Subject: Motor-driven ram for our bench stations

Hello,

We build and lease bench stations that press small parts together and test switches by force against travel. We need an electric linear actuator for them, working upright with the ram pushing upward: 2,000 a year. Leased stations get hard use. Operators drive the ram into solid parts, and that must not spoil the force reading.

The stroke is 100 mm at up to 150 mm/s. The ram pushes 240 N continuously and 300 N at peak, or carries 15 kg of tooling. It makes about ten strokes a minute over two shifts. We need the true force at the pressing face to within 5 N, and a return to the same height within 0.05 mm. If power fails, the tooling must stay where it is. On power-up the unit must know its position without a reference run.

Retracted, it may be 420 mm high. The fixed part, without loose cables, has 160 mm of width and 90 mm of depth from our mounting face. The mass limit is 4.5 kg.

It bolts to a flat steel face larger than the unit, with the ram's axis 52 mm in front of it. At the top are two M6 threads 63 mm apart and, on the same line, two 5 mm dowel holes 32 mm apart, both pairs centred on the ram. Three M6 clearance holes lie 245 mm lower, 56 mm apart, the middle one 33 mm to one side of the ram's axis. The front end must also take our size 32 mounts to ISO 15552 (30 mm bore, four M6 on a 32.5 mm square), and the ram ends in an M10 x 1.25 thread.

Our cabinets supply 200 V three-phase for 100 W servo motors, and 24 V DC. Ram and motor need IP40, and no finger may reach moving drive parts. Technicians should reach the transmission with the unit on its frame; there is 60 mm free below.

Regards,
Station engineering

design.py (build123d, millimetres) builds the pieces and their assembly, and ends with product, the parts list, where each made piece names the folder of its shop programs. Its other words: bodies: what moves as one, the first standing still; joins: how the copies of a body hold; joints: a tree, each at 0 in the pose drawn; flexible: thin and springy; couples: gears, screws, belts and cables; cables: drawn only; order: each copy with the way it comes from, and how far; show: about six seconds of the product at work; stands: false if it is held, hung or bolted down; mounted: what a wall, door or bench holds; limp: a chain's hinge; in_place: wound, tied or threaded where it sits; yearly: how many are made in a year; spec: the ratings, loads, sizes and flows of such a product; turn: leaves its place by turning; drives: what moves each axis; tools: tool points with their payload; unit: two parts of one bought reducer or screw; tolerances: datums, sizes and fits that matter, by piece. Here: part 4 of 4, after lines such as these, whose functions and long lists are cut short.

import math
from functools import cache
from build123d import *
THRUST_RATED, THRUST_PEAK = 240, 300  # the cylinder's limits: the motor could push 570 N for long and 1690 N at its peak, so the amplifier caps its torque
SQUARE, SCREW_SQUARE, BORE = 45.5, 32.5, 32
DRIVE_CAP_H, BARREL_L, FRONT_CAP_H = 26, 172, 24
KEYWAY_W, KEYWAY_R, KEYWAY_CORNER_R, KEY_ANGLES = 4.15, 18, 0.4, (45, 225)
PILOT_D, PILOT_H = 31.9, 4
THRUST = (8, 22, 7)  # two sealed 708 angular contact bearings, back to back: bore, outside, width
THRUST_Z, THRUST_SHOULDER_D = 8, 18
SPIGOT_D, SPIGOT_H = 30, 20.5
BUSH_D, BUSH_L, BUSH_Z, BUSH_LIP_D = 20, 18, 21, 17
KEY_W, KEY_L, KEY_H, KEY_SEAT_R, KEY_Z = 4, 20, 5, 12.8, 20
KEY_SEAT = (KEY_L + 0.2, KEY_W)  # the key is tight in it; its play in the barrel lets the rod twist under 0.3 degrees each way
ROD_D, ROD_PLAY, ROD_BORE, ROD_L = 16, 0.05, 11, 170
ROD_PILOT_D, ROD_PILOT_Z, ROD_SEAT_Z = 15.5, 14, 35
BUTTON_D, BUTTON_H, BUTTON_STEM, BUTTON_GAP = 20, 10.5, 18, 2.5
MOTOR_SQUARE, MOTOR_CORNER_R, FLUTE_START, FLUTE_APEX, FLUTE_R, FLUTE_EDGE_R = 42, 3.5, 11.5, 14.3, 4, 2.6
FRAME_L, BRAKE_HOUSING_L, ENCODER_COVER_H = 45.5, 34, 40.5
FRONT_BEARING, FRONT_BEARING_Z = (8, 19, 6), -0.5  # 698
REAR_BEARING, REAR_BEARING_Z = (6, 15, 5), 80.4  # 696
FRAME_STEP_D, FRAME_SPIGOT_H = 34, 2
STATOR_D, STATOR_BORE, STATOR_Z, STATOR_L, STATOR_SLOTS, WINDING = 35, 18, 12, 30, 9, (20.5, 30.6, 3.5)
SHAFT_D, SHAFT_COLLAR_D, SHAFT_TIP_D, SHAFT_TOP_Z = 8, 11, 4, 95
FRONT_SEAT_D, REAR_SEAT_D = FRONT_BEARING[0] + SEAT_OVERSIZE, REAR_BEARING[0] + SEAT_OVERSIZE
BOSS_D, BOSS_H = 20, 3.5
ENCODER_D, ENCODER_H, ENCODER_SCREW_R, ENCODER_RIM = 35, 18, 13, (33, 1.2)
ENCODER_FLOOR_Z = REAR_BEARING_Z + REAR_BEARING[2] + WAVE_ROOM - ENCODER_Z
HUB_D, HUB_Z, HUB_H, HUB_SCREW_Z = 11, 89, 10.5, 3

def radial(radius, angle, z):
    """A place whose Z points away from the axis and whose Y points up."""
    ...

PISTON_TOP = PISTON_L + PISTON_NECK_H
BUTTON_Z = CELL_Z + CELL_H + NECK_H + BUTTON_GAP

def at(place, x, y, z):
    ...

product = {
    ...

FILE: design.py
    "tolerances": {
        "Drive cap": {"general": "ISO 2768-mK", "datums": [[0, SQUARE / 2 - 3, DRIVE_CAP_H], [PILOT_D / 2, 0, DRIVE_CAP_H + 2]],
                      "features": [{"at": [THRUST[1] / 2, 0, THRUST_Z + THRUST[2]], "size": "H7", "position": 0.03, "ra": 0.8}]},
        "Front cap": {"general": "ISO 2768-mK", "datums": [[SCREW_SQUARE / 2, SCREW_SQUARE / 2 + 6, FRONT_CAP_H], [(SPIGOT_D - 0.1) / 2, 0, FRONT_CAP_H + 5]],
                      "features": [{"at": [BUSH_D / 2, 0, BUSH_Z + BUSH_L / 2], "size": "H7", "position": 0.03}]},
        "Barrel": {"general": "ISO 2768-mK", "features": [{"at": [BORE / 2, 0, BARREL_L / 2], "size": "H8", "ra": 0.4},
                                                          *[{"at": at(radial(KEYWAY_R - 1, angle, BARREL_L / 2), side * KEYWAY_W / 2, 0, 0), "place": 0.015} for angle in KEY_ANGLES for side in (-1, 1)]]},
        "Piston": {"general": "ISO 2768-mK", "features": [{"at": [ROD_PILOT_D / 2, 0, PISTON_TOP - 5], "size": "H8"},
                                                          *[{"at": at(radial(KEY_SEAT_R + 1, angle, KEY_Z), 0, KEY_SEAT[0] / 2, 0), "size": [-0.03, 0]} for angle in KEY_ANGLES]]},
        "Sliding key": {"features": [{"at": [0, -KEY_L / 2, KEY_H / 2], "size": [0, 0.08]}]},
        "Rod": {"general": "ISO 2768-fH", "features": [{"at": [(ROD_D - ROD_PLAY) / 2, 0, ROD_L / 2], "size": "js6", "ra": 0.4}]},
        "Motor frame": {"general": "ISO 2768-mK", "datums": [[0, MOTOR_SQUARE / 2 - 1, 0]], "features": [{"at": [0, MOTOR_SQUARE / 2 - 1, FRAME_L], "place": 0.05}]},
        "Brake housing": {"general": "ISO 2768-mK", "datums": [[0, MOTOR_SQUARE / 2 - 1, 0], [0, STATOR_D / 2 - 0.02, -FRAME_SPIGOT_H / 2]],
                          "features": [{"at": [REAR_BEARING[1] / 2, 0, BRAKE_HOUSING_L], "size": "H7", "position": 0.02, "ra": 0.8}, {"at": [0, MOTOR_SQUARE / 2 - 1, BRAKE_HOUSING_L], "place": 0.05}]},
        "Motor shaft": {"general": "ISO 2768-fH", "datums": [[SHAFT_COLLAR_D / 2 - 0.5, 0, FRONT_BEARING_Z + FRONT_BEARING[2]]],
                        "features": [{"at": [-REAR_BEARING[0] / 2 - 0.3, 0, REAR_BEARING_Z], "place": 0.1}, {"at": [-SHAFT_TIP_D / 2 - 0.3, 0, HUB_Z], "place": 0.1},
                                     {"at": [FRONT_SEAT_D / 2, 0, FRONT_BEARING_Z + FRONT_BEARING[2] / 2], "size": "js5", "ra": 0.4},
                                     {"at": [REAR_SEAT_D / 2, 0, REAR_BEARING_Z + REAR_BEARING[2] / 2], "size": "js5", "ra": 0.4}]},
        "Encoder housing": {"general": "ISO 2768-fH", "datums": [[ENCODER_SCREW_R, 0, 0], [BOSS_D / 2, 0, ENCODER_FLOOR_Z / 2]],
                            "features": [{"at": [ENCODER_RIM[0] / 2, 0, ENCODER_H + 0.4], "size": "H9", "position": 0.1}]},
    },
    "spec": {
        "grams": 3900,
        "volts": 200, "watts": 100,
        "ip": 40,  # of cylinder and motor: the belt housing's front stays open until the parent machine closes it
        "loads": [{"on": "Button-1", "newtons": THRUST_PEAK, "way": [0, 0, -1], "at": [0, 0, BUTTON_Z + BUTTON_H]}],
    },
}
